**Autonomous pallet truck**

**Who needs it and why**
- A small automation integrator builds it for medium-sized plants, whose own maintenance staff then look after it. It takes over pallet runs between lines and buffer stores.
- 25 trucks a year.

**The work**
- Carries 1,500 kg, centred 600 mm from the fork heel, and lifts it 120 mm within 4 s.
- Drives at 1.1 m/s or more when loaded, and starts and holds on 4% slopes.
- Works 5 h between charges.

**What it must fit**
- Pallets 1,200 x 800 x 144 mm, entered from the short side: openings 100 mm high and 227.5 mm wide, on either side of a 145 mm middle row of blocks.
- Loads up to 1,700 mm high with the pallet. The truck must find its way with such a load on.
- The plants' 48 V charging docks: two spring contacts on the centreline, 148 and 196 mm above the floor.
- At most 2,150 mm long, 1,050 mm wide and 2,400 mm high. Outer turning radius at most 2,000 mm.
- Own mass at most 550 kg, as some sites have a 2,100 kg goods lift.

**People and safety**
- Dry indoor concrete floors, shared with people on foot. ISO 3691-4 applies.
- No outer seam that moves with the lift may close below 25 mm (finger, ISO 13854).
- A truck without power can have its load lowered and be moved away.
- A detection sensor hit in a collision can be changed on the standing truck with hand tools.

**Cost**
- Parts and workshop hours below €35,000 a truck.
- Moulds and special tools below €20,000 in all.

**Design reasoning**

**Carrying 1.5 t without a counterweight**

The load comes first. If the forks hang out in front of the wheels, 1,500 kg at 600 mm asks for 900 kg·m behind the heel. A 550 kg truck would need its centre of mass 1.64 m back, and the length limit leaves only 1 m of body behind 1,150 mm forks. So the fork tips stand on rollers of their own.

The pallet sets the forks. At 180 mm wide and 550 mm over both, they have 22 to 25 mm of play on each side in the openings. Their tops lie at 85 mm, 15 mm under the boards. With a closed 6 mm top plate, that leaves room for rollers 76 mm across. With the drive wheel at x = -530, the rollers carry 77% of the payload at the start of the lift and 81% when raised, which is 6.0 kN each. Two 6204 bearings share that.

**Lifting heel and tip together**

A cylinder in each fork would need hoses in the forks and something to keep the two sides level. I use one cylinder at the heel and pass its motion forward. Two levers on a common cross tube and two upper links form a parallelogram. Its arms swing from 60 mm below their frame pivots to 60 mm above, so the box with the forks rises 120 mm upright. A crank on each lever pushes a rod, and the rod swings a rocker that presses the roller down.

The rod is hardest pressed at the start. The roller's 5.7 kN of payload acts 130 mm from the rocker's pivot and the rod only 26 mm from it: 5.7 x 130 / 26 = 28.5 kN. A 30 mm bar, 976 mm between pins, buckles at about 86 kN. A 20 mm bar would buckle at 17 kN. The threaded ends neck down to 13.2 mm, which gives 208 MPa, so the rod is tempered 42CrMo4. One end has a pitch of 2 mm and the other 1.5 mm, so a full turn of the rod in place moves the fork by 2.5 mm over its roller. That is how the forks are levelled.

For the lift itself, an electric screw would also do, but it needs a holding brake and a crank for the day the battery dies. A hydraulic cylinder holds on a check valve and comes down through a valve that a hand can open. Payload plus about 2 kN of box, forks and battery is 16.7 kN, or 8.5 MPa on a 50 mm bore before friction. The pump stops at 11.5 MPa, where the cylinder still gives 21.5 kN after seal losses. A 4.7 l/min power pack moves it at 40 mm/s. A burst valve in the cylinder's port catches the load if the hose fails.

**Using the depth that the levers need**

The parallelogram needs some 200 mm between forks and drive frame in any case. I put the battery there, in a box that rises with the forks. In the drive frame its 170 mm would bring the truck to about 2,120 mm, with the space over the levers left empty. The price is 0.5 kN more to lift, and cables that cross the lift in loops between glands.

The mass limit picks the cells. At 35 Wh/kg, 4.8 kWh of lead-acid weighs about 137 kg and takes the truck to 565 kg. The lithium iron phosphate battery weighs 52 kg.

The arms swing in an arc, so the seam between box and frame is 26 mm at both ends of the lift and 35 mm halfway. I leave it free of rigid covers, as a close one would make a pinch.

**One wheel that drives and steers**

Two fixed drive wheels, steered by their speeds, turn about a point on their own axle line, and the fork rollers would scrub sideways. One wheel steered to 90° lets the truck turn about the rollers.

A bought wheel drive costs less than developing a gearbox for 25 trucks. Loaded, on 4%, the truck needs 777 N for the slope and about 390 N for rolling: 146 N·m at the 250 mm wheel, against 195 N·m rated. Holding takes 2.8 N·m at the motor, and the brake has 16.

For steering at a standstill I assume the worst: 8 kN on the wheel, friction 0.8 and a mean arm of 22 mm, or 141 N·m. A 1.27 N·m servo through 200:1 gives about 215 N·m after losses. A crossed roller bearing rated at 135 kN static carries the wheel. The drive's leads rise through its hub and hang in a slack bow that takes the twist.

Two castors keep the body from tipping. Rigid ones would lift the drive wheel off over a hollow, so each hangs on two springs, pressed with about 630 N, with 10 mm of droop and 18 mm of bump.

On a truck without power that lift is welcome, as the wheel then isn't steered: left at 90°, it only lets the truck swing about its rollers. Over each castor an M12 jack screw in the deck can press it down by 7.2 mm, until the screw's head meets its nut. That takes the drive wheel 7 mm off the floor. With only 6 mm of droop, the castors' own stops would take the screws' force first. Even if all 480 kg stood on the two castors, each would carry 2.4 kN, against 3.9 kN rated.

**Seeing past the load**

A 1,700 mm load stands at 1,805 mm when raised. The navigation lidar therefore sits on a mast and looks out at about 2,130 mm. Two safety scanners hang at the bumper's front corners and see through a 24 mm slot between its lower plates. Behind, each fork tip has a single-beam safety sensor, so the truck creeps at 0.3 m/s with the forks leading. Mast cables run inside its legs.

**Made for 25 a year**

The tooling limit rules out injection moulds for covers some 800 mm high. Hood and side covers are vacuum-formed ABS, and the small box caps are printed. The frames are laser-cut S235 and S355, folded and welded. Welding pulls holes out of line, so pivots are reamed afterwards. The seats for the steering bearing and for the posts of the steering motor are milled in a separate drive plate and not in the welded frame; it is screwed and dowelled to the deck on shims.

**Building and mending it**

Bumper, castors, steering and hydraulics go into the drive frame. The linkage is pinned into the forks on its own, and then levers, links and cylinder join the two. Panel, mast and battery follow, then the covers. The scanners come last, on the standing truck. A scanner comes out after two guard screws and two cradle screws: it lifts 32 mm over the lip and leaves on a slack lead.

With no power, a hand-held 24 V supply plugged into the mast frees the brake and opens the lowering valve. To move the truck away, hood and side covers come off, and a spanner turns both jack screws down by about 17 turns. The truck then rolls on castors and fork rollers.

**Against the brief**

- 1,500 kg: to be tested. A tight place is the fork web under the rocker pivot, with 9.5 mm of steel below the bore and an estimated 210 MPa in S355.
- Lift: met, 120 mm in 3.0 s.
- Speed: met, 1.27 m/s. The 4% slope: met, on the torques above.
- 5 h: to be tested. Half the driving loaded, at about 650 W on average, gives 6.6 h from 90% of the battery.
- Pallet and load height: met, as above.
- Dock: met, with contact plates centred at 148 and 196 mm.
- Size: met, at about 1,947 x 947 x 2,158 mm.
- Turning radius: met, 1.76 m with the forks down, the worse case.
- Mass: to be weighed; the estimate is 480 kg.
- Finger gap: not yet shown at the outer seam. It is drawn 26 mm at the narrowest, against 25, and weld scatter, paint and play in the pivots can use up that 1 mm. Their sum has to be worked out, and the gap widened to suit. Behind it, yoke and levers pass the frame more closely; whether a finger can reach them is to be tested. As one fits through 26 mm, a soft bellows between box and frame must keep it off them, since a rigid guard would narrow the seam; how it folds over the lift has to be worked out.
- ISO 3691-4: to be tested.
- Truck without power: lowering is met by the layout. So is moving it away, with the drive wheel lifted by the jack screws: at 2% of its weight, 480 kg takes a push of about 94 N. The move is to be tested. No brake acts then, and on a 4% slope the truck pulls with 188 N, so two people must hold it there. That hazard stays open: the castors need a parking brake, which isn't in the model yet.
- Change of a sensor: met by the layout for the scanners. To be tested for the fork tips, where the lead has to be drawn through the fork.
- Cost and tooling: not costed. The bought wheel drive, single cylinder, laser-cut frames and formed covers serve them.

Three weak spots remain, and the second is not settled. Lowered, the forks clear the floor by only 12 mm under the rocker pivots, so the floor must be clean. The view behind the forks is narrow, which costs speed in reverse. Two beams can miss a person beside them, so the forks may lead only in marked hazard zones to ISO 3691-4, at 0.3 m/s and with the sounder on, which takes floor space from the plants. They have yet to be asked whether they can spare it; if not, the fork end needs sensors that cover the truck's full width. The scanners sit at the widest points of the truck and rely on their guards.

The model that follows doesn't yet have the bellows or the castors' parking brake. Both hold up the truck's release, as does the open sum for the finger gap. The zones for reversing have to be marked in each plant before a truck runs there.

design.py (build123d, millimetres) builds the pieces and their assembly, and ends with product, the parts list, where each made piece names the folder of its shop programs. Its other words: bodies: what moves as one, the first standing still; joins: how the copies of a body hold; joints: a tree, each at 0 in the pose drawn; stops: copies that meet at the end of a range; loops: pins that close a linkage; couples: gears, screws, belts and cables; rolls: how it runs on the floor; springs: their two ends; cables: drawn only; order: each copy with the way it comes from, and how far; show: about six seconds of the product at work; along: threaded on before the wire is fixed; carries: the load of its use; yearly: how many are made in a year; spec: the ratings, loads, sizes and flows of such a product; drives: what moves each axis; tools: tool points with their payload; unit: two parts of one bought reducer or screw. Part 1 of 6:

FILE: design.py
"""Autonomous low-lift pallet truck: 1500 kg, 48 V, 120 mm of lift.

x runs from the bumper to the fork tips and is 0 at the fork heel. The forks are lowered.
"""

import functools
import itertools
import math

from build123d import *


PAYLOAD, LOAD_CENTRE = 1500, 600  # kg, and its distance from the heel
SIDES = (1, -1)
BEND = 3.2  # a cable's bend radius, in diameters
PITCH = {3: 0.5, 4: 0.7, 5: 0.8, 6: 1.0, 8: 1.25, 10: 1.5, 12: 1.75}
CLEAR = {3: 3.4, 4: 4.5, 5: 5.5, 6: 6.6, 8: 9.0, 10: 11.0, 12: 13.5}
CLINCH_HOLE = {5: 6.4, 6: 8.7}
SPRING_WASHER = {6: (11.8, 6.1, 1.6), 8: (14.8, 8.1, 2)}  # DIN 127 B
SUNK_HEAD = 2.24  # ISO 10642 head, in diameters
M8_BORE, M8_SUNK, WASHER_D, WASHER_T = 15, 9, 24, 2  # counterbore of an M8 cap screw; ISO 7093 washer
EDGE_BREAK = 0.3  # x 45 degrees, on the cut edges of the outer plates, which a hand meets

# Forks: 550 over both, for the 1200 x 800 pallet
FORK_L, FORK_W, FORK_Y = 1150, 180, 185
FORK_TOP, FORK_LOW, FORK_T, WEB_T = 85, 25, 6, 8
FORK_UNDER = FORK_TOP - FORK_T
FORK_INSIDE = FORK_W - 2 * WEB_T
NOSE_X, NOSE_LOW = FORK_L - FORK_W / 2, 32
LOBE_R, LOBE_L = 22, 90  # each web is deepened under the rocker's pivot
TIP_SENSOR = (1095, 54)  # face of its bracket, and height
TIP_BRACKET_T, TIP_SENSOR_D, TIP_WINDOW = 6, 18, 16
CONDUIT, CONDUIT_WALL, CONDUIT_L = 10, 1, 960  # square tube for the tip sensor's lead
CONDUIT_BUSH, CONDUIT_FLANGE = 10, 3
CONDUIT_AT = ((FORK_INSIDE - CONDUIT) / 2, FORK_UNDER - CONDUIT / 2)

# Battery box
BOX_FRONT, BOX_Y, BOX_LOW, BOX_TOP, BOX_T, BOX_CORNER_R = -224, 340, 30, 880, 5, 45
BOX_GAP = 26  # to the drive frame, where the lift leaves it narrowest; ISO 13854 asks 25 for a finger
BOX_WALL_T, BOX_FLOOR, BOX_FLOOR_T = 6, 200, 6
BOX_INNER = BOX_FRONT + BOX_WALL_T
BOX_SLOT = (-123, 152)
STRAP_SCREW, STRAP_W, STRAP_T = (-157, 760), 40, 3
STIFFENER_TOP, STIFFENER_W, STIFFENER_T = 836, 30, 12  # it takes the yoke's thrust to the box's sides, and the battery lifts out past it
CAMERA_Z, CAMERA_SCREWS = 130, 70  # pallet camera between the forks
POWER_Y, SIGNAL_Y, GLAND_Z, WEB_HOLE = (-128, -92), (95, 128), 740, (-50, 165, 30)  # cable ways
GLAND_D, GLAND_H, GLAND_THREAD, GLAND_HOLE = 20, 27, 14, 20.5
FLOOR_HOLE = (WEB_HOLE[0], 307, 36)
CAP_LOW, CAP_TOP, CAP_SIDE_TOP, CAP_Y, CAP_T, CAP_SLOPE, CAP_R = 855, 995, 958, 250, 4, 6, 24
CAP_FRONT, CAP_SCREW_Z, CAP_SCREW_Y = BOX_INNER + 1, 868, (275, 310)
LID_T, LID_SCREW_Y, LID_SCREW_X = 2, 238, (40, 164)
ISOLATOR_AT, ISOLATOR_KNOB = (163, -130), (52, 18)
ISOLATOR, ISOLATOR_NECK, ISOLATOR_STUDS = (56, 56, 44), (30, 6), (30, 12)
CHARGE_SOCKET_AT = (ISOLATOR_AT[0], -195)  # in the lid
INLET, INLET_SCREWS, INLET_PLAY = (24, 26), 40, 0.5  # diameter and depth of a flange socket, and the play of its hole
BATTERY, BATTERY_X, BATTERY_FOOT = (170, 440, 530), -100, (110, 500, 4)

# Lift linkage, as x and z: levers and links form a parallelogram
LIFT = 120
ARM = (-200, 60)  # from a pivot on the load frame to its pivot on the drive frame
ARM_SLOPE = math.degrees(math.atan2(ARM[1], -ARM[0]))
LEVER_AT, LINK_AT, ROCKER_AT = (-130, 98), (-285, 640), (800, 34)
CRANK, ROCKER_EYE = (-58, -38), (-12, 26)
ROLLER_D, ROLLER_W, ROLLER_REACH = 76, 110, 130
ROLLER = (ROLLER_REACH, ROLLER_D / 2 - ROCKER_AT[1])
HANGER_AT = (LEVER_AT[0] + ARM[0], LEVER_AT[1] + ARM[1])
CHEEK_AT = (LINK_AT[0] + ARM[0], LINK_AT[1] + ARM[1])
CRANK_AT = (LEVER_AT[0] + CRANK[0], LEVER_AT[1] + CRANK[1])
EYE_AT = (ROCKER_AT[0] + ROCKER_EYE[0], ROCKER_AT[1] + ROCKER_EYE[1])
ROLLER_AT = (ROCKER_AT[0] + ROLLER[0], ROCKER_AT[1] + ROLLER[1])
PIN_D, BIG_PIN_D, PIN_PLAY, AXLE_PLAY, PIN_HEAD_H, PIN_END = 20, 25, 0.04, 0.02, 2, 3.5
CIRCLIP = {20: (19, 2.6, 4), 25: (23.9, 3, 4.4)}  # DIN 471: groove, width of the ring, height of the lugs
CIRCLIP_T, GROOVE_W = 1.2, 1.3
KNURL_L, KNURL_OVER = 5, 0.1  # a straight knurl under each head keeps the pin from turning in its plates
FLUSH, SPRING_PIN_D, SPRING_PIN_L = 0.5, 4, 16  # the pins in the forks have no head: they end under the flank, and an ISO 8752 pin locks each
KEEPER_D, KEEPER_BORE, KEEPER_PIN, KEEPER_GRIP = 18, 7, (6, 30), 18  # the rocker pin's spring pin stands in a boss under the fork's top; driven on into that, it frees the pin
PULLER_D, PULLER_TAP = 10, 16  # a slide hammer draws the lever pins
END_FLOAT = 0.8  # of circlips and rollers, for the scatter of welded widths and the coat
BUSH_OD, BIG_BUSH_OD, BUSH_L = 23, 28, 25
BOSS_D, LUG_T, ARM_T, CLEVIS_GAP = 40, 12, 10, 30
CLEVIS_W = CLEVIS_GAP + 2 * ARM_T
SHIM_D, SHIM_T, BIG_SHIM_T = 35, 2, 1.5  # thrust washers, chosen at assembly to take up the scatter of the welded frames
TUBE_D, TUBE_BORE, TUBE_L = 44, 26, 160
CROSS_TUBE_AT, CROSS_TUBE_L = 45, 2 * FORK_Y - CLEVIS_W  # it joins both levers, so far from their pivot on the drive frame
ROCKER_T, ROCKER_GAP, ROCKER_WEB = 20, 120, (26, 84, -8, 17)
ROCKER_W, ROCKER_R, ROCKER_TIP_R = ROCKER_GAP + 2 * ROCKER_T, 22, 20
HORN_T = ROCKER_T  # the horns are cut from the cheeks' plate
HORN_W = CLEVIS_GAP + 2 * HORN_T
KEEPER_Y, KEEPER_Z = (HORN_W + ROCKER_GAP) / 4, ROCKER_AT[1] + BIG_PIN_D / 2 + 1.5  # between horn and cheek
ROD_D, ROD_THREAD, ROD_STUD, ROD_NECK, ROD_RELIEF = 30, 16, 40, 13.2, 4
ROD_PITCHES = (2, 1.5)  # at the heel and at the tip: a turn of the pinned rod changes its length by 0.5, and the fork tip by 2.5
EYE_D, EYE_H, EYE_L, EYE_TAP, EYE_GAP, LOCK_NUT_H = 30, 24, 65, 32, 18, 8
EYE_WAIST = (18.5, 22, 28)  # x, y and diameter of the hollows that pass the rocker pin when the forks are up
TOMMY_D, TOMMY_AT = 8, 25  # a bar through this hole holds the rod while its nut is locked
ROD_SPAN = math.dist(CRANK_AT, EYE_AT)
ROD_L = round(ROD_SPAN - 2 * (EYE_L + EYE_GAP))
BEARING_OD, BEARING_W, BEARING_SPLIT = 47, 14, 28.6  # 6204
CORE_D, SLEEVE_BORE = 58, 20.5

# Hydraulics
RAM_X, RAM_FOOT, RAM_CLOSED = -305, 365, 325
RAM_BORE, RAM_ROD, RAM_TUBE, RAM_EYE, RAM_EYE_W, RAM_NECK = 50, 30, 60, 50, 30, 29
CUT_OFF, RELIEF = 11.5, 12.5  # MPa; with the friction of pivots and seals the rated load takes 10, and the test load of 110% takes 11
RAM_AREA, RAM_EFFICIENCY = math.pi * RAM_BORE ** 2 / 4, 0.95
RAM_HEAD = RAM_FOOT + RAM_CLOSED
RAM_GAP = RAM_EYE_W + 1
RAM_GRIP = RAM_GAP + 2 * LUG_T
RAM_FLOOR, RAM_PISTON = RAM_NECK + 22, 40
RAM_VENT_AT = RAM_FLOOR + RAM_PISTON + LIFT
RAM_PORT_AT, RAM_PORT_OUT, PORT_D, PORT_PITCH = 55, 40, 16.7, 1.337  # G3/8
BURST_VALVE_L, ELBOW_OUT, ELBOW_L, HOSE_D = 26, 17, 60, 13  # an elbow's length includes the hose's nut and ferrule
GAUGE_PORT, GAUGE_D, GAUGE_L = (50, 28, 0), 13.2, 50  # G1/4, for the pressure sensor
PUMP_AT, PUMP_SCREWS, PUMP_PORT = (-465, -100, 575), (60, 30), (30, 0, 50)
PUMP_FACE = -FORK_Y + LUG_T / 2 - PUMP_AT[1]

# Drive frame
FRAME_Y, FRAME_REAR, FRAME_LOW, FRAME_TOP, FRAME_T = 340, BOX_FRONT - BOX_GAP, 35, 877, 6
FRAME_IN, FRAME_BACK = FRAME_Y - FRAME_T, FRAME_REAR - FRAME_T
SIDE_FRONT, SIDE_NOSE = -480, -690
VENT_AT, VENT_L, VENT_W, VENT_PITCH = (-355, 372), 60, 6, 12
SOCKET_AT, SOCKET_D, SOCKET_L, SOCKET_HEAD = (-308, 808), 20, 22, (30, 3)  # lifting points
DECK_Z, DECK_T, DECK_FRONT = 305, 15, -707
DECK_TOP = DECK_Z + DECK_T
DECK_WAY, SENSOR_WAY = (-672, 205, 44), (-328, -275, 24)  # cable ways
LEVER_WINDOW, BEAM_H = (FORK_Y + 34, 70, 240), 70  # half width, bottom and top of the opening for the levers
LIFT_SENSOR_X, LIFT_SENSORS = BOX_FRONT - 45, [(SENSOR_WAY[1], z) for z in (70, 165)]  # both see the lowered box, the upper alone the raised one, neither one in between
BRIDGE_T, BRIDGE_FRONT, YOKE_ROOM = 8, -400, 80
APRON_T, APRON_Y, SHELF_T, SHELF_IN = 6, 245, 12, 250
APRON_X = DECK_FRONT - APRON_T
CHEEK_FRONT, CHEEK_TOP, BULKHEAD_T = -530, 800, 3
FAN, FAN_T, FAN_HOLES, FAN_GUARD_T = 80, 25, 71.5, 4

# Steering and traction
STEER_X, WHEEL_D, WHEEL_W, DRIVE_TOP = -530, 250, 80, 295
SLEW_BORE, SLEW_OD, SLEW_W, SLEW_TRACK, SLEW_INNER_PCD, SLEW_OUTER_PCD, SLEW_HOLES = 115, 240, 28, 178, 139, 217, 12
SLEW_SPIGOT = SLEW_BORE - 0.04
DRIVE_PLATE_T, DRIVE_PLATE_R, PLATE_PCD, PLATE_DOWEL_ANGLE = 15, 162, 290, -30  # this plate has every seat of the steering, and is screwed to the welded deck
PLATE_SHIM, PLATE_DOWEL_HOLE = (30, 13, 1), 10.2  # shims, chosen at assembly, let it lie flat
DRIVE_PLATE_Z = DECK_TOP + PLATE_SHIM[2]
DRIVE_PLATE_TOP = DRIVE_PLATE_Z + DRIVE_PLATE_T
SEAT_DEPTH, DECK_BORE, SLEW_SUNK = 2, 192, 8.6
SLEW_Z, SEAT_R = DRIVE_PLATE_TOP - SEAT_DEPTH, SLEW_OD / 2 + 0.03
HUB_D, HUB_BORE, HUB_SPIGOT, HUB_PILOT, DRIVE_PCD = 160, 64, 5, 70, 92
HUB_T = SLEW_Z - DRIVE_TOP
MODULE, GEAR_TEETH, PINION_TEETH, BACKLASH = 2.5, 100, 20, 0.15
GEAR_Z, GEAR_BOSS, GEAR_FACE, GEAR_BORE = SLEW_Z + SLEW_W, 4, 20, 110  # the drive's screws pass through the bore
GEAR_DISTANCE = MODULE * (GEAR_TEETH + PINION_TEETH) / 2
PINION_Z, PINION_FACE, PINION_L, PINION_HUB, PINION_BORE = GEAR_Z + 2, 24, 38, 34, 20
KEY_W, KEY_TOP, END_WASHER_T = 6, 12.8, 5  # key to DIN 6885
STEER_ANGLE, STEER_RATIO = 45, 40
STEER_PLATE_Z, STEER_PLATE_T, STEER_PCD, STEER_PILOT = DRIVE_PLATE_TOP + 60, 10, 74, 50
PILOT_BORE = STEER_PILOT + 0.04
STEER_POSTS, STEER_POST_D, HEAVY_WASHER = ((5, 58), (5, -58), (58, 0)), 26, (21, 8.4, 4)  # DIN 7349
SPIGOT_D, SPIGOT_PLAY, SPIGOT_L, SPIGOT_SEAT = 14, 0.06, (4, 8), 4.5  # the posts' spigots in both plates set the gears' centre distance
DOWEL_D, DOWEL_L = 10, 30  # an ISO 2338 dowel locates the wheel drive on the hub, and a diamond pin clocks it
DIAMOND_D, DIAMOND_LAND, DIAMOND_ANGLE = 9.99, 2, 60  # g6; the lands lie across the line between both pins, so their distance may stray by 0.14
DIAMOND_SHANK, DIAMOND_COLLAR, DIAMOND_SUNK = 10.02, (14, 2), 2.2  # p6; the collar lies in a counterbore of the hub, which the drive's flange closes
HUB_PILOT_PLAY = 0.3  # the pilot guides the drive and leaves its place to the pins
STEER_RANGE, STOP_ANGLE, STOP_R, STOP_LUG_W, STOP_LUG_T, HOME_GAP = 95, 240, 143, 24, 8, 4  # the lug passes the home sensor when the wheel runs straight
STOP_TURN = STEER_RANGE + math.degrees(math.asin((STOP_LUG_W + STEER_POST_D) / 2 / STOP_R))
STEER_GEARBOX_L, STEER_MOTOR_L = 90, 125
DRIVE_RATIO, FINAL_RATIO, COUNTER_UP = 34.14, 5.33, 85
CASE_IN, CASE_OUT, MOTOR_FACE, MOTOR_L, MOTOR_D = 46, 106, 48, 108, 150
FLANGE_T, FLANGE_FLAT, DUCT_W, DUCT_Z = 30, 75, 44, 280  # the leads reach the hub's bore through the drive's flange
WHEEL_GUARD_T, WHEEL_GUARD_Y, WHEEL_GUARD_EAR, WHEEL_GUARD_SCREWS = 2, (-85, CASE_IN - 2), (-26, 8), (-18, 0)  # it closes that duct over the tyre
SWIVEL_LEADS = {"w": (-16, -14), "encoder": (-6, -8), "v": (4, 0), "u": (16, 5), "brake": (2, 17)}  # their places in the bore
SWIVEL_SEAL, SEAL_OVER, SEAL_RIB = (72, 3, 16), 0.4, 2  # flange, its height, and the length that grips them; its oversize a side, and a rib that the bore presses flat
WHEEL_CORE, WHEEL_PCD, WHEEL_WEB, BRAKE_D, BRAKE_L = 206, 124, 14, 128, 48
FINAL_R = COUNTER_UP * FINAL_RATIO / (FINAL_RATIO + 1)
FIRST_R = COUNTER_UP / (DRIVE_RATIO / FINAL_RATIO + 1)
MOTOR_END = -MOTOR_FACE - MOTOR_L
SHAFT_END = PINION_Z + 1 - STEER_PLATE_Z - STEER_PLATE_T  # from the steering gearbox's flange
SHAFT_SHOULDER = SHAFT_END - 1 + PINION_L

# Sprung castors
CASTOR_AT, CASTOR_D, CASTOR_H, CASTOR_TRAIL, CASTOR_HOLES = (-575, 290), 100, 128, 38, (60, 80)
SLIDE, POST_SPAN, POST_D, POST_GUIDE, POST_TAP = (168, 100, 10), 130, 22, 16, 18
CASTOR_DROOP, CASTOR_BUMP = 10, 18
JACK_D, JACK_L, JACK_GAP, JACK_NUT_H = 12, 200, 4, 10.8  # turned down onto the castors, these screws lift the drive wheel of a truck without power; the gap is left at full bump
CASTOR_AXLE, CASTOR_PLATE_T = (-CASTOR_TRAIL, CASTOR_D / 2 - CASTOR_H), 4
GUIDE_OD, GUIDE_FLANGE, GUIDE_L = 18, 24, 12
SPRING_OD, SPRING_WIRE, SPRING_COILS, SPRING_FREE = 34, 4, 8, 112

# Bumper
BUMPER_X, BUMPER_NOSE, BUMPER_STEP, BUMPER_CORNER = -765, -779, (148, 182), 338
BUMPER_Y, BUMPER_END, BUMPER_TOP, BUMPER_T = 400, -455, 224, 5
LIP_Z, SKID_Z, LIP_T, LIP_OUT, EAR_R = 76, 44, 8, 18, 66
BUMPER_LOW = LIP_Z + LIP_T
BUMPER_H = BUMPER_TOP - BUMPER_T - BUMPER_LOW
SCANNER_AT, SCANNER, SCANNER_Z, SCANNER_HOOD = (-702, 396), (102, 106, 116), 54, 76  # the scan plane is the slot between lip and skid
SCANNER_HOLE, SCANNER_R, SCANNER_LAMP = 88, 49, (30, 5, 122)  # hole in the lip; radius under the yellow case; width, height and z of the status lights
SCANNER_BACK, CRADLE_T, CRADLE_H, CRADLE_PLAY, CRADLE_SIDE_SCREWS = 58, 5, 34, 0.4, (-34, -8)
CRADLE_Y = SCANNER[1] / 2 + CRADLE_PLAY + CRADLE_T
LEVEL_Y, LEVEL_Z, LEVEL_SPAN, LEVEL_GAP, LEVEL_SCREW_L = 57, 108, 26, 3, 10  # on each hand of the window, facing outward: a screw in a slot between two set screws
BAY_BACK, SCANNER_LIFT, SCANNER_LEAD_HOLE = SCANNER_BACK + LEVEL_GAP, BUMPER_LOW - SCANNER_Z + 2, 22  # lifted so far, a scanner comes out over the lip
GUARD_W, GUARD_L, GUARD_ANGLE, GUARD_ROOT = 160, 84, 36, -4
GUARD_TAB, GUARD_PLAY, GUARD_SCREWS, GUARD_SEAT = 30, 0.5, ((-20, 45), (-20, -45)), (52, 120, 8)  # a guard lies flush in the bumper's top, on two sunk screws
BUMPER_SCREWS = ((-660, 320), (-575, 320), (-498, 320))
SKID_SCREWS = ((-684, 140), (-684, 300), (-646, 382), (-470, 372))  # behind the scanners' 275 degrees
LIP_SCREWS, LIP_LUG = ((-761, 100), (-747, 280), (-500, 382)), (26, 26, 10)
CONTACT_Z, CONTACT_BLOCK, CONTACT, CONTACT_PITCH, CONTACT_SUNK = 172, (140, 90, 10), (116, 34, 6), 48, 3
CONTACT_STUDS, BLOCK_SCREWS, CONTACT_SEAT = 64, 124, (CONTACT[0] + 0.6, CONTACT[1] + 0.6, 6.3)
SPRING_WASHER_T, TERMINAL_T, TERMINAL_OFFSET, TERMINAL_L = SPRING_WASHER[6][2], 1.5, 13, 14
CONTACT_POST_D, CONTACT_POST_HOLE, CONTACT_COLLAR = 12, 12.5, (16, 3)  # plate, post and cable lug are clamped metal to metal

# Mast
MAST_X, MAST_DEPTH, MAST_T, MAST_TOP, MAST_R = -350, 100, 3, 2030, 30
MAST_FOOT, FOOT_T, HEAD_T, LIDAR_PLATE_T = FRAME_TOP + BRIDGE_T, 8, 6, 4
MAST_MID = MAST_X + MAST_DEPTH / 2
COLUMN_Y, NECK_Z, ELBOW_Z, LEG_IN, KNEE_Z, CROTCH_Y, CROTCH_Z = 75, 1625, 1145, 252, 1120, 130, 1342
FOOT_SCREWS = ((-380, 222), (-380, 312), (-325, 222), (-280, 222))
LEG_HOLE = (MAST_MID, 296, 56)  # x, y and diameter of the cable way
LIDAR_W, LIDAR_H, LIDAR_SCREWS, LIDAR_SIDE_HOLE, HEAD_SCREWS = 104, 118, (56, 70), (6, 12), (56, 128)
PLUG_COVER, PLUG_COVER_Z, PLUG_COVER_SLOPE = (75, 64, 88), 1992, (30, 24)  # behind the column's top, over the lidar's plug
PLUG_COVER_T, PLUG_COVER_SCREWS, LEAD_HOLE_Z, LIDAR_PLUG = 3, 84, 2008, (14, 22)
TAG, TAG_Z = (96, 102, 4), 1968
SOUNDER_Z, SOUNDER, SOUNDER_SCREWS, RESCUE_Z = 1880, (60, 40), 80, 1460  # in the mast's back, the sounder above any load
EYE_Z, EYE_TILT, EYE_MOUNT, EYE_EARS, EYE_SCREWS, GROMMET_Z, GROMMET_D = 1686, 20, (66, 22), 86, (48, 36), 1783, 14
EYE_WALL, EYE_EAR_T, BEACON_SCREWS, ARCH_R = 6, 5, 52, 4

# Front covers: the seam between hood and side covers, as x and z
BROW = ((-736, 226), (-736, 598), (-602, 928), (-417, 1027), (-250, 1036))
SKIN_T, SEAM_Y, COVER_Y, COVER_BACK, COVER_DROP, COVER_R = 4, 252, 369, 48, 47, 26
COVER_RADII, HOOD_RADII, RECESS_RIMS = (70, 90, 90), (160, 140, 170), (8, 10)
COVER_EDGE = ((-440, 226), (-440, 396), (-384, 520), (-384, 878), (-370, 892), (-364, 965), (-352, 1000))
HOOD_T, HOOD_Y, HOOD_SUNK, RIB_H, RIB_Y = 4.5, 250.5, 3.5, 16.5, (148, 188)
CONSOLE_AT, CONSOLE_SLOPE, CONSOLE, CONSOLE_T = (-607, 911), 26, (252, 186), 2
CONSOLE_WINDOW = (CONSOLE[0] - 24, CONSOLE[1] - 22, 8)
SCREEN_AT, SCREEN, SCREEN_STUDS, BUTTON_AT, BUTTON_PITCH = 165, (90, 144), (114, 120), 48, 64
PANEL_HOLE = 22.3  # IEC 60947-5-1 controls
SPOT_Z, SPOT, SPOT_RECESS, SPOT_SCREWS, SPOT_DROP = 296, (106, 24), (150, 50, 6), 136, 4
SPOT_WINDOW = (SPOT[0] + 3, SPOT[1] + 3, 5)
HOOD_SCREW_Z, HOOD_SCREW_Y, HOOD_TAB = 260, (123, 218), (-280, 100)
DIMPLE_D, DIMPLE_DEPTH = 18, 3  # round each of the four front screws
HOOD_HOLE, COLLAR_T = 9, 1  # the screws tighten on steel sleeves, round which the hood can expand
STRIP_AT, STRIP = (318, 748), (205, 12)  # y and z of its middle; length and width
STOP_AT, STOP_DISC, STOP_DISC_T = (314, 962), 60, 1
RAIL_W, RAIL_SCREWS = 22, ((-451, 350), (-395, 570), (-395, 840))
STUD_D, STUD_BORE, STUD_COLLAR, STUD_PLAY, KEYHOLE_L = 8, 5.3, (13, 2), 0.4, 12  # a side cover hangs in keyholes, and one screw from the front locks it
TAB_AT, TAB_Y = (234, 292), (224, 258, 290)  # y and z of that screw; the tab's inner end, and its bonded face
RAIL_T, INSERT_D = COVER_Y - SKIN_T - FRAME_Y, 6
LAMP_BOARD, LAMP_SCREWS = (236, 22, 1.6), 224
GUIDE_FLANGE_T, LAMP_SPACER = 8, 4

# Electrical panel, seen from the front: u to the right, v the height
PANEL, PANEL_LOW, PANEL_T, PANEL_SCREW_V, FOOT_H = (600, 360), 440, 4, (458, 786), 3
DRIVER_AT, DRIVER, DRIVER_HOLES = (0, 560), (218, 116, 40), (206, 90)
CONVERTER_AT, CONVERTER, CONVERTER_HOLES = (-215, 560), (140, 98, 38), (128, 70)
COMPUTER_AT, COMPUTER, COMPUTER_HOLES = (-215, 715), (160, 110, 55), (148, 80)
CONTACTOR_AT, CONTACTOR, CONTACTOR_HOLES = ((140, 545), (205, 545), (270, 545)), (56, 80, 62), 46
CHARGE_AT, PRECHARGE_AT, PRECHARGE, PRECHARGE_HOLES = (50, 472), (-70, 472), (80, 44, 30), 70  # the charging contactor lies on its side
RELAY_AT, RELAY, RELAY_HOLES = (-250, 472), (80, 44, 36), 70
FUSE_AT, FUSE, FUSE_HOLES = (112, 725), (130, 90, 56), 120
PANEL_SLOT_AT, PANEL_SLOT, ENTRY, ENTRY_SCREWS = (-31, 654), (140, 26), (176, 38, 12), 160
POWER_PITCH, POWER_POST, POWER_BASE, POWER_TAP, BARRIER = 28, (16, 16), 8, 15, (3, 30, -12, 34)  # the driver's M8 terminals; thickness, height and ends of the walls between them
POWER_U = {name: (k - 1.5) * POWER_PITCH for k, name in enumerate(("u", "v", "w", "minus", "plus"))}
RING_LUG, RING_LUG_T = {16: (13, 30, 7.5, 11), 25: (14, 34, 9, 13)}, 2  # by mm2: width of the palm, length, diameter and length of the tube
ENTRY_CABLES = {**{phase: (-POWER_U[phase], 9) for phase in "uvw"}, "encoder": (0, 6), "brake": (56, 5), "steering": (85, 8), "angle": (70, 6)}  # y and diameter
PANEL_GLANDS = (*((-y, 840) for y in POWER_Y), (-120, 820), (-160, 820))
PLUG, POWER_STUD, PLUG_H = (8, 11), 11, 6  # keyed plugs and power terminals on the units
RAIL_AT, RAIL_L, RAIL_HOLES, RAIL_H = (-42, 720), 170, 156, 7.5  # EN 60715 rail, 35 x 7.5
SAFETY_U, SAFETY, SWITCH_U, SWITCH, RADIO_U, RADIO = -6, (68, 100, 80), -63, (42, 100, 72), -100, (28, 100, 66)
BOARD_AT, BOARD, BOARD_HOLES, BOARD_LIFT = (243, 705), (100, 90, 1.6), (90, 80), 10
PLUG_PITCH, PLUG_ROW, LOGIC_PLUG, SAFE_PLUG, LAMP_PLUG, SOCKET_H = 13, 34, (-43, 0), (42, 16), -100, 6


# Outlines

def path(*corners, close=False):
    """A wire through the corners (u, v); a corner (u, v, r) is rounded."""
    points, nodes, edges = [Vector(c[0], c[1]) for c in corners], [], []
    for k, (corner, p) in enumerate(zip(corners, points)):
        if len(corner) > 2 and corner[2]:
            a, b = (points[k - 1] - p).normalized(), (points[(k + 1) % len(points)] - p).normalized()
            half, r = math.radians(a.get_angle(b)) / 2, corner[2]
            nodes.append((p + a * (r / math.tan(half)), p + (a + b).normalized() * (r / math.sin(half) - r), p + b * (r / math.tan(half))))
        else:
            nodes.append((p,))
    for node, following in zip(nodes, nodes[1:] + nodes[:close]):
        if len(node) == 3:
            edges.append(Edge.make_three_point_arc(*node))
        if (following[0] - node[-1]).length > 1e-6:
            edges.append(Edge.make_line(node[-1], following[0]))
    return Wire(edges)


def outline(*corners):
    return Face(path(*corners, close=True))


def around(*circles):
    """The face inside a band drawn anticlockwise round the circles (u, v, r); r may be 0."""
    runs, edges = [], []
    for (u, v, r), (u2, v2, r2) in zip(circles, circles[1:] + circles[:1]):
        out = math.atan2(v2 - v, u2 - u) - math.acos((r - r2) / math.hypot(u2 - u, v2 - v))
        runs.append((out, Vector(u + r * math.cos(out), v + r * math.sin(out)), Vector(u2 + r2 * math.cos(out), v2 + r2 * math.sin(out))))
    for k, (u, v, r) in enumerate(circles):
        (before, _, start), (after, end, following) = runs[k - 1], runs[k]
        if r:
            middle = before + (after - before) % math.tau / 2
            edges.append(Edge.make_three_point_arc(start, (u + r * math.cos(middle), v + r * math.sin(middle)), end))
        edges.append(Edge.make_line(end, following))
    return Face(Wire(edges))


def beside(corners, gap):
    """The line that runs at gap to the left of these corners; rounded corners keep their centres."""
    points, line = [Vector(c[0], c[1]) for c in corners], []
    ways = [(b - a).normalized() for a, b in zip(points, points[1:])]
    for corner, p, a, b in zip(corners, points, ways[:1] + ways, ways + ways[-1:]):
        q = p + Vector(-a.Y - b.Y, a.X + b.X) * (gap / (1 + a.dot(b)))
        line.append((q.X, q.Y, *(r - math.copysign(1, a.cross(b).Z) * gap for r in corner[2:])))
    return line


def with_radius(corners, t, r):
    """The corners of one face of a sheet that lies to their left and is bent with the inner radius r."""
    turns = [(b[0] - a[0]) * (c[1] - b[1]) - (b[1] - a[1]) * (c[0] - b[0]) for a, b, c in zip(corners, corners[1:], corners[2:])]
    return [corners[0], *((*c, r + t * (turn > 0)) for c, turn in zip(corners[1:], turns)), corners[-1]]


def bent(corners, t, r):
    """The section of that sheet."""
    line = with_radius(corners, t, r)
    return outline(*line, *beside(line, t)[::-1])


def flange(shape, t, r, angle):
    """A bend along x that turns a sheet down by angle, and the flange after it. The sheet ends at y = 0 and lies on z = 0; shape starts at y = 0."""
    width = shape.edges().sort_by(Axis.Y)[0].length
    hinge = Axis((0, 0, -r), (-1, 0, 0))
    root = Face(Wire.make_polygon([(-width / 2, 0, 0), (width / 2, 0, 0), (width / 2, 0, t), (-width / 2, 0, t)]))
    return Solid.revolve(root, angle, hinge).fuse(Solid.extrude(shape, (0, 0, t)).rotate(hinge, angle))


def flipped(corners, axis):
    """The corners mirrored in coordinate 0 or 1, last first."""
    return [tuple(-value if k == axis else value for k, value in enumerate(c)) for c in corners[::-1]]


def both(points):
    """The points and their mirror images across the centreline."""
    return [(p[0], side * p[1], *p[2:]) for side in SIDES for p in points]


def grid(du, dv):
    return [(a * du / 2, b * dv / 2) for a in SIDES for b in SIDES]


def pair(span):
    return [(side * span / 2, 0) for side in SIDES]


def moved(at, points):
    return [(at[0] + u, at[1] + v) for u, v in points]


def ring(pcd, count, start=0):
    return [(pcd / 2 * math.cos(a), pcd / 2 * math.sin(a)) for a in (math.radians(start + 360 * k / count) for k in range(count))]


def cut_circles(points, d):
    with Locations(*points):
        Circle(d / 2, mode=Mode.SUBTRACT)


def turned(*profile):
    """A round piece from its half section (r, z)."""
    with BuildPart() as piece:
        with BuildSketch(Plane.XZ):
            add(outline(*profile))
        revolve(axis=Axis.Z)
    return piece.part


def sleeve(d, bore, length, edge=0.5):
    """A plain ring with broken edges."""
    r, b = d / 2, bore / 2
    return turned((b + edge, 0), (r - edge, 0), (r, edge), (r, length - edge), (r - edge, length), (b + edge, length), (b, length - edge), (b, edge))


def tap_room(d, depth, pitch=0):
    """What a blind tapped hole takes away below z = 0: the thread, the drilled core and the drill's point."""
    pitch = pitch or PITCH[d]
    core, floor = (d - pitch) / 2, -depth - 2 * pitch
    return turned((0, 0), (0, floor - 0.6 * core), (core, floor), (core, -depth), (d / 2, -depth), (d / 2, 0))


def gear_outline(teeth):
    """Involute teeth of 20 degrees, with one tooth on +x."""
    pitch, pressure = MODULE * teeth / 2, math.radians(20)
    base, root, tip = pitch * math.cos(pressure), pitch - 1.25 * MODULE, pitch + MODULE

    def half_tooth(r):
        roll = math.acos(min(base / r, 1))
        return (math.pi * MODULE / 2 - BACKLASH) / (2 * pitch) + math.tan(pressure) - pressure - math.tan(roll) + roll

    def at(r, a):
        return Vector(r * math.cos(a), r * math.sin(a))

    start, step, edges = max(base, root), math.tau / teeth, []
    for k in range(teeth):
        a = k * step
        for way in (-1, 1):
            edges.append(Edge.make_three_point_arc(*(at(r, a + way * half_tooth(r)) for r in (start, (start + tip) / 2, tip))))
            if start > root:
                edges.append(Edge.make_line(at(root, a + way * half_tooth(start)), at(start, a + way * half_tooth(start))))
        edges.append(Edge.make_three_point_arc(*(at(tip, a + way * half_tooth(tip)) for way in (-1, 0, 1))))
        edges.append(Edge.make_line(at(root, a + half_tooth(start)), at(root, a + step - half_tooth(start))))
    return Face(Wire(edges))


# Places

UP = (Align.CENTER, Align.CENTER, Align.MIN)
DOWN = (Align.CENTER, Align.CENTER, Align.MAX)
OVER = Rot(180, 0, 0)


def upright(y, t=0, at=(0, 0)):
    """For a plate drawn in x and z, t thick, with its middle at y."""
    return Plane((at[0], y + t / 2, at[1]), (1, 0, 0), (0, -1, 0)).location


def across(x):
    """For a plate drawn in y and z that starts at x."""
    return Plane.YZ.offset(x).location


def along_y(at, y, way):
    """For a round piece at (x, z) whose own z points along +y or -y."""
    return Plane((at[0], y, at[1]), (1, 0, 0), (0, way, 0)).location


def along_x(x, y, z, way):
    return Plane((x, y, z), (0, way, 0), (way, 0, 0)).location


def spread(place, points, z=0, turn=Location()):
    return [place * Pos(p[0], p[1], z) * turn for p in points]


def corner(side):
    """A bumper corner: the scanner's axis, with x pointing outward at 45 degrees."""
    return Pos(SCANNER_AT[0], side * SCANNER_AT[1]) * Rot(0, 0, side * 135)


def cover_rim(side=1):
    """The outline of a side cover's flat side, corner by corner with BROW."""
    front = [(x + COVER_BACK, z) for x, z in BROW[:3]]
    top = [(x, z - COVER_DROP) for x, z in BROW[2:]]
    (x0, z0), (x1, z1), (x2, z2), (x3, z3) = *front[1:], *top[:2]
    k = ((x2 - x0) * (z3 - z2) - (z2 - z0) * (x3 - x2)) / ((x1 - x0) * (z3 - z2) - (z1 - z0) * (x3 - x2))
    shoulder = (x0 + k * (x1 - x0), z0 + k * (z1 - z0))
    return [Vector(x, side * COVER_Y, z) for x, z in (*front[:2], shoulder, *top[1:])]


def facet(k, y, z, side):
    """The outside of a side cover's facet k at (y, z); x runs up the facet."""
    a, b = (Vector(x, side * SEAM_Y, height) for x, height in BROW[k:k + 2])
    out = (b - a).cross(cover_rim(side)[k] - a).normalized() * side
    x = a.X - (out.Y * (side * y - a.Y) + out.Z * (z - a.Z)) / out.X
    return Plane((x, side * y, z), b - a, out).location


CONSOLE_PLACE = Pos(CONSOLE_AT[0], 0, CONSOLE_AT[1]) * Rot(0, -CONSOLE_SLOPE, 0)
LID_PLACE = Pos(CAP_FRONT, 0, CAP_TOP) * Rot(0, CAP_SLOPE, 0)
CROWN = beside(BROW, RIB_H)[-2:]
CROWN_SLOPE = math.atan2(CROWN[1][1] - CROWN[0][1], CROWN[1][0] - CROWN[0][0])
CROWN_PLACE = Pos(HOOD_TAB[0], 0, CROWN[0][1] + (HOOD_TAB[0] - CROWN[0][0]) * math.tan(CROWN_SLOPE)) * Rot(0, -math.degrees(CROWN_SLOPE), 0)
HOOD_FACES = (BROW[0][0] - RIB_H, BROW[0][0] + HOOD_SUNK)
STANDOFFS = [APRON_X - x - DIMPLE_DEPTH - HOOD_T for x in HOOD_FACES]
HOOD_FIXINGS = [along_x(x + DIMPLE_DEPTH, s * y, HOOD_SCREW_Z, -1) for s in SIDES for x, y in zip(HOOD_FACES, HOOD_SCREW_Y)]
SPOT_DEEP = APRON_X - HOOD_FACES[0] - SPOT_RECESS[2]
STEER_PLACE = Pos(STEER_X, 0)
AXLE_PLACE = along_y((STEER_X, WHEEL_D / 2), 0, 1)  # its z is the truck's y, and its y points down
PINION_PLACE = STEER_PLACE * Rot(0, 0, STEER_ANGLE) * Pos(GEAR_DISTANCE, 0)
STOP_PLACE = STEER_PLACE * Rot(0, 0, STOP_ANGLE)
HOME_PLACE = STOP_PLACE * Pos(STOP_R, 0)
MOTOR_POSTS = spread(PINION_PLACE, STEER_POSTS)
END_POSTS = [STOP_PLACE * Rot(0, 0, side * STOP_TURN) * Pos(STOP_R, 0) for side in SIDES]
PLATE_SCREWS, PLATE_DOWELS = (moved((STEER_X, 0), ring(PLATE_PCD, *pattern)) for pattern in ((4, 0), (2, PLATE_DOWEL_ANGLE)))
WHEEL_GUARD_FIXINGS = [along_x(STEER_X + side * FLANGE_FLAT, y, DUCT_Z, side) for side in SIDES for y in WHEEL_GUARD_SCREWS]
RAM_PLACE = Plane((RAM_X, 0, RAM_FOOT), (1, 0, 0), (0, 0, 1)).location
RAM_PORTS = [along_y((0, RAM_PORT_AT), RAM_PORT_OUT, 1), along_x(-RAM_PORT_OUT, 0, RAM_VENT_AT, -1)]
PANEL_PLACE = along_x(CHEEK_FRONT - PANEL_T, 0, 0, -1)
EYE_PLACE = along_x(MAST_X, 0, EYE_Z, -1)
EYE_SEAT = Pos(0, 0, EYE_MOUNT[1]) * Rot(-EYE_TILT, 0, 0)
LID_SCREWS = both([(x, LID_SCREW_Y) for x in LID_SCREW_X])
CRADLE_Z = BUMPER_LOW + BUMPER_H / 2
LEVEL_HOLES = moved((0, LEVEL_Z - CRADLE_Z), pair(2 * LEVEL_Y))
LEVEL_SCREWS = [(y, z + way * LEVEL_SPAN / 2) for y, z in LEVEL_HOLES for way in SIDES]
POSTS = [(CASTOR_AT[0] + side * POST_SPAN / 2, CASTOR_AT[1]) for side in SIDES]
SLIDE_TOP = CASTOR_H + SLIDE[2]
POST_L, POST_SHOULDER = DECK_TOP + 1 + CASTOR_DROOP - SLIDE_TOP, BUMPER_TOP - 1 - CASTOR_BUMP - SLIDE_TOP
BATTERY_Z = BOX_FLOOR + BOX_FLOOR_T
BATTERY_TOP = BATTERY_Z + BATTERY[2]
BATTERY_SCREWS = grid(BATTERY_FOOT[0] - 40, BATTERY_FOOT[1] - 26)
PUMP_HOLES = moved(PUMP_AT[::2], grid(*PUMP_SCREWS))
BUTTONS = [(BUTTON_AT, k * BUTTON_PITCH) for k in (1, 0, -1)]
SCREEN_POSTS = moved((SCREEN_AT, 0), grid(*SCREEN_STUDS))
GEAR_SCREWS = ring(SLEW_INNER_PCD, SLEW_HOLES // 2, STOP_ANGLE - 30 - STEER_ANGLE)  # the first two hold the stop lug
PLUGS = [((k - 2.5) * PLUG_PITCH, row * PLUG_ROW) for row in SIDES for k in range(6)] + [LOGIC_PLUG, SAFE_PLUG]
PANEL_HOLES = [(side * FORK_Y, v) for side in SIDES for v in PANEL_SCREW_V]
UNIT_HOLES = [*moved(DRIVER_AT, grid(*DRIVER_HOLES)), *moved(CONVERTER_AT, grid(*CONVERTER_HOLES)), *moved(COMPUTER_AT, grid(*COMPUTER_HOLES)),
              *(p for at in CONTACTOR_AT for p in moved(at, pair(CONTACTOR_HOLES))), *moved(FUSE_AT, pair(FUSE_HOLES)),
              *moved(CHARGE_AT, both([(0, CONTACTOR_HOLES / 2)])), *moved(PRECHARGE_AT, pair(PRECHARGE_HOLES)), *moved(RELAY_AT, pair(RELAY_HOLES))]


def on_lid(size, **points):
    """Named places on the lid of a unit, as u and v from its middle."""
    return {name: Pos(u, v, size[2]) for name, (u, v) in points.items()}


def on_edge(size, way, **points):
    """Named places on the top (1) or bottom (-1) of a unit, as u and the height over the panel."""
    return {name: along_y(at, way * size[1] / 2, way) for name, at in points.items()}


def from_entry(**heights):
    """Places on the driver's lid, each under its lead's hole in the entry frame."""
    return on_lid(DRIVER, **{name: (-ENTRY_CABLES[name][0], v) for name, v in heights.items()})


SAFETY_PORTS = ("data", "speed", "contact", "feed", "enable", "precharge", "first", "second", "home", "pressure", "charge", "upper", "left", "lower", "brake", "right")
STUDS = {
    "Contactor": on_edge(CONTACTOR, 1, top=(0, 14), top_front=(0, 46)) | on_edge(CONTACTOR, -1, bottom=(0, 14), bottom_front=(0, 46)),
    "Fuse block": on_edge(FUSE, 1, plus=(-POWER_Y[0] - FUSE_AT[0], 41), minus=(-POWER_Y[1] - FUSE_AT[0], 41), pump_minus=(-46, 16)) | on_lid(FUSE, charge_plus=(20, -30), charge_minus=(40, -30), driver_minus=(-44, 10))
    | on_edge(FUSE, -1, main=(46, 14), pump_in=(28, 46), pump_out=(48, 46)),
}
SOCKETS = {
    "Motor driver": on_lid(DRIVER, data=(-80, -20), brake=(-80, -42), speed=(-50, -30), enable=(-20, -30), logic=(60, -30), precharge=(30, -42)) | from_entry(encoder=-30, angle=30, steering=30),
    "Converter": on_lid(CONVERTER, inlet=(50, 30), outlet=(0, 30)) | on_edge(CONVERTER, 1, key=(45, 20)),
    "Computer": on_lid(COMPUTER, feed=(50, 30), outputs=(50, -30), network=(30, -10), safety=(10, 10), driver=(30, -45)) | on_edge(COMPUTER, 1, screen=(-15, 14), forks=(PANEL_GLANDS[3][0] - COMPUTER_AT[0], 41)),
    "Contactor": on_lid(CONTACTOR, coil=(0, 20)),
    "Precharge": on_lid(PRECHARGE, inlet=(20, 0), outlet=(0, 0), coil=(-20, 0)),
    "Brake relay": on_lid(RELAY, rescue=(-20, 11), coil=(0, 11), brake=(20, 11), valve_in=(-20, -11), valve=(0, -11), brake_in=(20, -11)),
    "Fuse block": on_lid(FUSE, converter=(-20, 10), precharge=(-5, -30)),
    "Safety controller": on_lid(SAFETY, **{name: (15 * (k % 4 - 1.5), 16 * (1.5 - k // 4)) for k, name in enumerate(SAFETY_PORTS)})
    | on_edge(SAFETY, 1, tips=(-24, 58), sounder=(10, 58), left_stop=(-12, 38), right_stop=(24, 38), start=(-10, 16), reset=(10, 16)),
    "Network switch": on_lid(SWITCH, feed=(12, 12), radio=(-12, -10), computer=(12, -20)) | on_edge(SWITCH, 1, lidar=(11, 46), dome=(-5, 32)),
    "Radio": on_lid(RADIO, network=(-6, 10)),
}


# Covers

@functools.cache
def cover_form(depth, past=40):
    """The solid that lies depth under the outside of the side cover at +y, run on past its trimmed edges."""
    seam, rim = [Vector(x, SEAM_Y, z) for x, z in BROW], cover_rim()
    walls = [Plane(a, z_dir=(b - a).cross(c - a)).offset(-depth) for a, b, c in zip(seam, seam[1:], rim)]
    low, rear = BROW[0][1] - past, COVER_EDGE[-1][0] + past
    with BuildPart() as form:
        with Locations((rear, SEAM_Y - past, low)):
            Box(600, COVER_Y - depth - SEAM_Y + past, 1000, align=(Align.MAX, Align.MIN, Align.MIN))
        for wall in walls:
            split(bisect_by=wall, keep=Keep.BOTTOM)
        for k, r in enumerate(COVER_RADII, 1):
            fillet(form.edges().sort_by_distance((seam[k] + rim[k]) / 2)[0], r - depth)
        flat = form.faces().sort_by(Axis.Y)[-1]
        fillet([e for e in flat.edges() if e.center().Z > low + 1 and e.center().X < rear - 1], COVER_R - depth)
    return form.part


def cover_notch():
    """What is trimmed off behind the rear edge, in x and z."""
    (x0, z0), (x1, z1) = COVER_EDGE[0], COVER_EDGE[-1]
    return [(x0, z0 - 60), *((x, z, 10) for x, z in COVER_EDGE[1:-1]), (2 * x1 - COVER_EDGE[-2][0], 2 * z1 - COVER_EDGE[-2][1])]


@functools.cache
def make_left_cover():
    notch = cover_notch()
    with BuildPart() as cover:
        add(cover_form(0))
        add(cover_form(SKIN_T, 50), mode=Mode.SUBTRACT)
        with Locations((COVER_EDGE[-1][0], SEAM_Y, BROW[0][1])):
            Box(600, 200, 1000, align=(Align.MAX, Align.MIN, Align.MIN), mode=Mode.INTERSECT)
        with BuildSketch(Plane.XZ):
            add(outline(*notch, (0, notch[-1][1]), (0, notch[0][1])))
        extrude(amount=-2 * COVER_Y, mode=Mode.SUBTRACT)
        with BuildSketch(Plane(facet(1, *STRIP_AT, 1))):
            SlotOverall(*STRIP)
        with BuildSketch(Plane(facet(2, *STOP_AT, 1))):
            Circle(PANEL_HOLE / 2)
        extrude(amount=2 * SKIN_T, both=True, mode=Mode.SUBTRACT)
    return cover.part


def make_right_cover():
    with BuildPart() as cover:
        add(mirror(make_left_cover(), Plane.XZ, mode=Mode.PRIVATE))
    return cover.part

def dish(place, length, width, depth, slope):
    """A recess with sloping walls and rounded corners. Its floor, length x width, lies depth under place."""
    grown = depth * math.tan(math.radians(45 - slope / 2))
    with BuildPart() as recess:
        with BuildSketch(Plane.XY.offset(-depth)):
            RectangleRounded(length + 2 * grown, width + 2 * grown, 6 + grown)
        extrude(amount=60)
        draft(recess.faces().filter_by(Axis.Z, reverse=True), Plane.XY.offset(-depth), -slope)
        fillet(recess.faces().sort_by(Axis.Z)[0].edges(), 5 + depth)
    return place * recess.part


@functools.cache
def hood_form(depth, past=40):
    """A thick slab under the hood's outside, depth below it, run on past the trimmed edges."""
    (x0, z0), (x1, z1) = BROW[0], BROW[-1]
    line = [(x0, z0 - past), *((*c, r) for c, r in zip(BROW[1:], HOOD_RADII)), (x1 + past, z1 + past * math.tan(CROWN_SLOPE))]
    half = [(RIB_Y[0], RIB_H, 40), (RIB_Y[1], -HOOD_SUNK, 40), (HOOD_Y + past, -HOOD_SUNK)]
    face = beside(flipped(half, 0) + half, -depth)
    with BuildPart() as form:
        with BuildSketch(Plane((x0, 0, z0 - past), (0, 1, 0), (0, 0, 1))):
            add(outline(*face, (HOOD_Y + past, -80 - depth), (-HOOD_Y - past, -80 - depth)))
        sweep(path=Plane.XZ * path(*line))
        console = dish(CONSOLE_PLACE * Pos(CONSOLE[0] / 2 - 40, 0), CONSOLE[0] + 90, CONSOLE[1] + 10, depth, 40)
        spot = dish(along_x(HOOD_FACES[0] + SPOT_RECESS[2], 0, SPOT_Z, -1), SPOT_RECESS[0] - 10, SPOT_RECESS[1] - 10, depth, 40)
        for recess, rim in zip((spot, console), RECESS_RIMS):
            add(recess, mode=Mode.SUBTRACT)
            fillet(form.edges(Select.NEW), rim - depth)
        wall = beside([(0, 0), (DIMPLE_D / 2, 0, 2), (DIMPLE_D / 2 + 8, 8)], -depth)
        with Locations(*HOOD_FIXINGS):
            add(turned(*wall, (0, wall[-1][1])), mode=Mode.SUBTRACT)
        fillet(form.edges(Select.NEW), 6 - depth)
    return form.part


def make_hood():
    with BuildPart() as hood:
        add(hood_form(0))
        add(hood_form(HOOD_T, 50), mode=Mode.SUBTRACT)
        with Locations((BROW[-1][0], 0, BROW[0][1])):
            Box(600, 2 * HOOD_Y, 1000, align=(Align.MAX, Align.CENTER, Align.MIN), mode=Mode.INTERSECT)
        with BuildSketch(Plane(CONSOLE_PLACE * Pos(CONSOLE[0] / 2, 0))):
            RectangleRounded(*CONSOLE_WINDOW)
        with BuildSketch(Plane(CROWN_PLACE)):
            with Locations(*both([(0, HOOD_TAB[1])])):
                Circle(HOOD_HOLE / 2)
        extrude(amount=2 * HOOD_T, both=True, mode=Mode.SUBTRACT)
        with BuildSketch(Plane.YZ.offset(HOOD_FACES[0])):
            with Locations((0, SPOT_Z)):
                RectangleRounded(*SPOT_WINDOW)
            with Locations(*[(side * y, HOOD_SCREW_Z) for side in SIDES for y in HOOD_SCREW_Y]):
                Circle(HOOD_HOLE / 2)
        extrude(amount=40, mode=Mode.SUBTRACT)
    return hood.part


def cap_form(depth):
    """The solid that lies depth under the outside of the box cap at +y."""
    side = BOX_Y + 1 + CAP_T
    slope = (CAP_TOP - CAP_SIDE_TOP) / (side - CAP_Y)
    fall = math.tan(math.radians(CAP_SLOPE))
    with BuildPart() as form:
        with Locations((CAP_FRONT - depth, CAP_Y + depth, CAP_LOW - depth)):
            Box(CAP_T - CAP_FRONT, side - CAP_Y - 2 * depth, 200, align=Align.MIN)
        split(bisect_by=Plane((CAP_FRONT, CAP_Y, CAP_TOP), z_dir=(fall, slope, 1)).offset(-depth), keep=Keep.BOTTOM)
        fillet(form.edges().sort_by_distance((0, (CAP_Y + side) / 2, CAP_TOP - 40))[0], CAP_R - depth)
        flat = form.faces().sort_by(Axis.Y)[-1]
        fillet([e for e in flat.edges() if e.center().Z > CAP_LOW + 1 and e.center().X > CAP_FRONT + 1], 10 - depth)
    return form.part


@functools.cache
def make_left_cap():
    with BuildPart() as cap:
        add(cap_form(0))
        add(cap_form(CAP_T), mode=Mode.SUBTRACT)
        with Locations((0, CAP_Y, CAP_LOW)):  # the inner wall stands on the box's rim
            Box(400, 2 * CAP_T + 2, 2 * (BOX_TOP - CAP_LOW), align=(Align.MAX, Align.CENTER, Align.CENTER), mode=Mode.SUBTRACT)
            with Locations((CAP_FRONT, 0, 0)):
                Box(400, 2 * CAP_T + 2, 2 * (BOX_TOP - CAP_LOW), align=(Align.MAX, Align.CENTER, Align.CENTER), mode=Mode.SUBTRACT)
        with Locations((CAP_FRONT, BOX_Y, CAP_LOW)):
            Box(52, 20, 32, mode=Mode.SUBTRACT)
        with Locations(*spread(LID_PLACE, [(x, LID_SCREW_Y + 2) for x in LID_SCREW_X], -LID_T)):  # seats of the lid
            Box(24, 2 * (CAP_Y - LID_SCREW_Y), 14, align=DOWN)
            with Locations((0, -2)):
                Hole(2.5, 10)
        with BuildSketch(Plane.YZ):
            with Locations(*[(y, CAP_SCREW_Z) for y in CAP_SCREW_Y]):
                Circle(CLEAR[5] / 2)
        extrude(amount=CAP_T, mode=Mode.SUBTRACT)
    return cap.part


def make_right_cap():
    with BuildPart() as cap:
        add(mirror(make_left_cap(), Plane.XZ, mode=Mode.PRIVATE))
    return cap.part


def make_lid():
    fall, reach = math.tan(math.radians(CAP_SLOPE)), CAP_T - CAP_FRONT
    with BuildPart() as lid:
        with BuildSketch(Plane.XZ):
            add(bent([(reach, CAP_LOW - CAP_TOP), (reach, -reach * fall), (1, -fall)], LID_T, CAP_R - LID_T))
        extrude(amount=CAP_Y - 1, both=True)
        with Locations(*spread(Rot(0, CAP_SLOPE, 0), LID_SCREWS)):
            Hole(CLEAR[4] / 2, 2 * LID_T)
        with Locations(Rot(0, CAP_SLOPE, 0) * Pos(*ISOLATOR_AT)):
            Hole(ISOLATOR_NECK[0] / 2 + 0.25, 2 * LID_T)
        with Locations(Rot(0, CAP_SLOPE, 0) * Pos(*CHARGE_SOCKET_AT)):
            Hole((INLET[0] + INLET_PLAY) / 2, 2 * LID_T)
            with Locations(*pair(INLET_SCREWS)):
                Hole(CLEAR[4] / 2, 2 * LID_T)
    return lid.part


# Mast

MAST_OUTSIDE = [(FRAME_Y, MAST_FOOT + FOOT_T), (FRAME_Y, ELBOW_Z), (COLUMN_Y, NECK_Z), (COLUMN_Y, MAST_TOP)]
MAST_LEG = [(CROTCH_Y, CROTCH_Z), (LEG_IN, KNEE_Z), (LEG_IN, MAST_FOOT + FOOT_T)]
MAST_ARCH = flipped(MAST_LEG, 0) + MAST_LEG


def mast_outline():
    outside = with_radius(MAST_OUTSIDE, MAST_T, MAST_R)
    return outline(*outside, *flipped(outside, 0), *with_radius(MAST_ARCH, MAST_T, ARCH_R))


def make_mast_front():
    with BuildPart() as plate:
        with BuildSketch():
            add(mast_outline())
            cut_circles(moved((0, EYE_Z), pair(EYE_EARS)), CLINCH_HOLE[5])
            cut_circles([(0, GROMMET_Z)], GROMMET_D)
        extrude(amount=MAST_T)
    return plate.part


def make_mast_back():
    with BuildPart() as plate:
        with BuildSketch():
            add(mast_outline())
            cut_circles([(0, LEAD_HOLE_Z)], GROMMET_D)
            cut_circles(moved((0, LEAD_HOLE_Z), pair(PLUG_COVER_SCREWS)), 4)
            for z, d, span in ((SOUNDER_Z, SOUNDER[0], SOUNDER_SCREWS), (RESCUE_Z, INLET[0], INLET_SCREWS)):
                cut_circles([(0, z)], d + INLET_PLAY)
                cut_circles(moved((0, z), pair(span)), 4)
        extrude(amount=MAST_T)
    return plate.part


def make_mast_side():
    with BuildPart() as strip:
        with BuildSketch(Plane.YZ):
            add(bent(MAST_OUTSIDE, MAST_T, MAST_R))
        extrude(amount=MAST_DEPTH / 2 - MAST_T, both=True)
    return strip.part


def make_mast_arch():
    with BuildPart() as strip:
        with BuildSketch(Plane.YZ):
            add(bent(MAST_ARCH, MAST_T, ARCH_R))
        extrude(amount=MAST_DEPTH / 2 - MAST_T, both=True)
        with Locations((0, 0, CROTCH_Z + MAST_T)):
            Hole(7, MAST_T)
            with Locations(*both([(0, BEACON_SCREWS / 2)])):
                Hole(1.5, MAST_T)
    return strip.part


def make_mast_head():
    with BuildPart() as plate:
        with BuildSketch():
            RectangleRounded(MAST_DEPTH, 2 * COLUMN_Y, 2)
            RectangleRounded(76, 96, 8, mode=Mode.SUBTRACT)
            cut_circles(grid(*HEAD_SCREWS), 5)
        extrude(amount=HEAD_T)
    return plate.part


def make_mast_foot():
    with BuildPart() as plate:
        with BuildSketch():
            add(outline((BRIDGE_FRONT, 204, 10), (FRAME_BACK, 204), (FRAME_BACK, LEG_IN), (FRAME_REAR, LEG_IN), (FRAME_REAR, FRAME_Y), (BRIDGE_FRONT, FRAME_Y, 10)))
            cut_circles(FOOT_SCREWS, CLEAR[8])
            cut_circles([LEG_HOLE[:2]], LEG_HOLE[2])
        extrude(amount=FOOT_T)
    return plate.part


def make_lidar_plate():
    with BuildPart() as plate:
        with BuildSketch():
            RectangleRounded(MAST_DEPTH, 2 * COLUMN_Y, 2)
            cut_circles(grid(*HEAD_SCREWS) + grid(*LIDAR_SCREWS), CLEAR[5])
        extrude(amount=LIDAR_PLATE_T)
    return plate.part
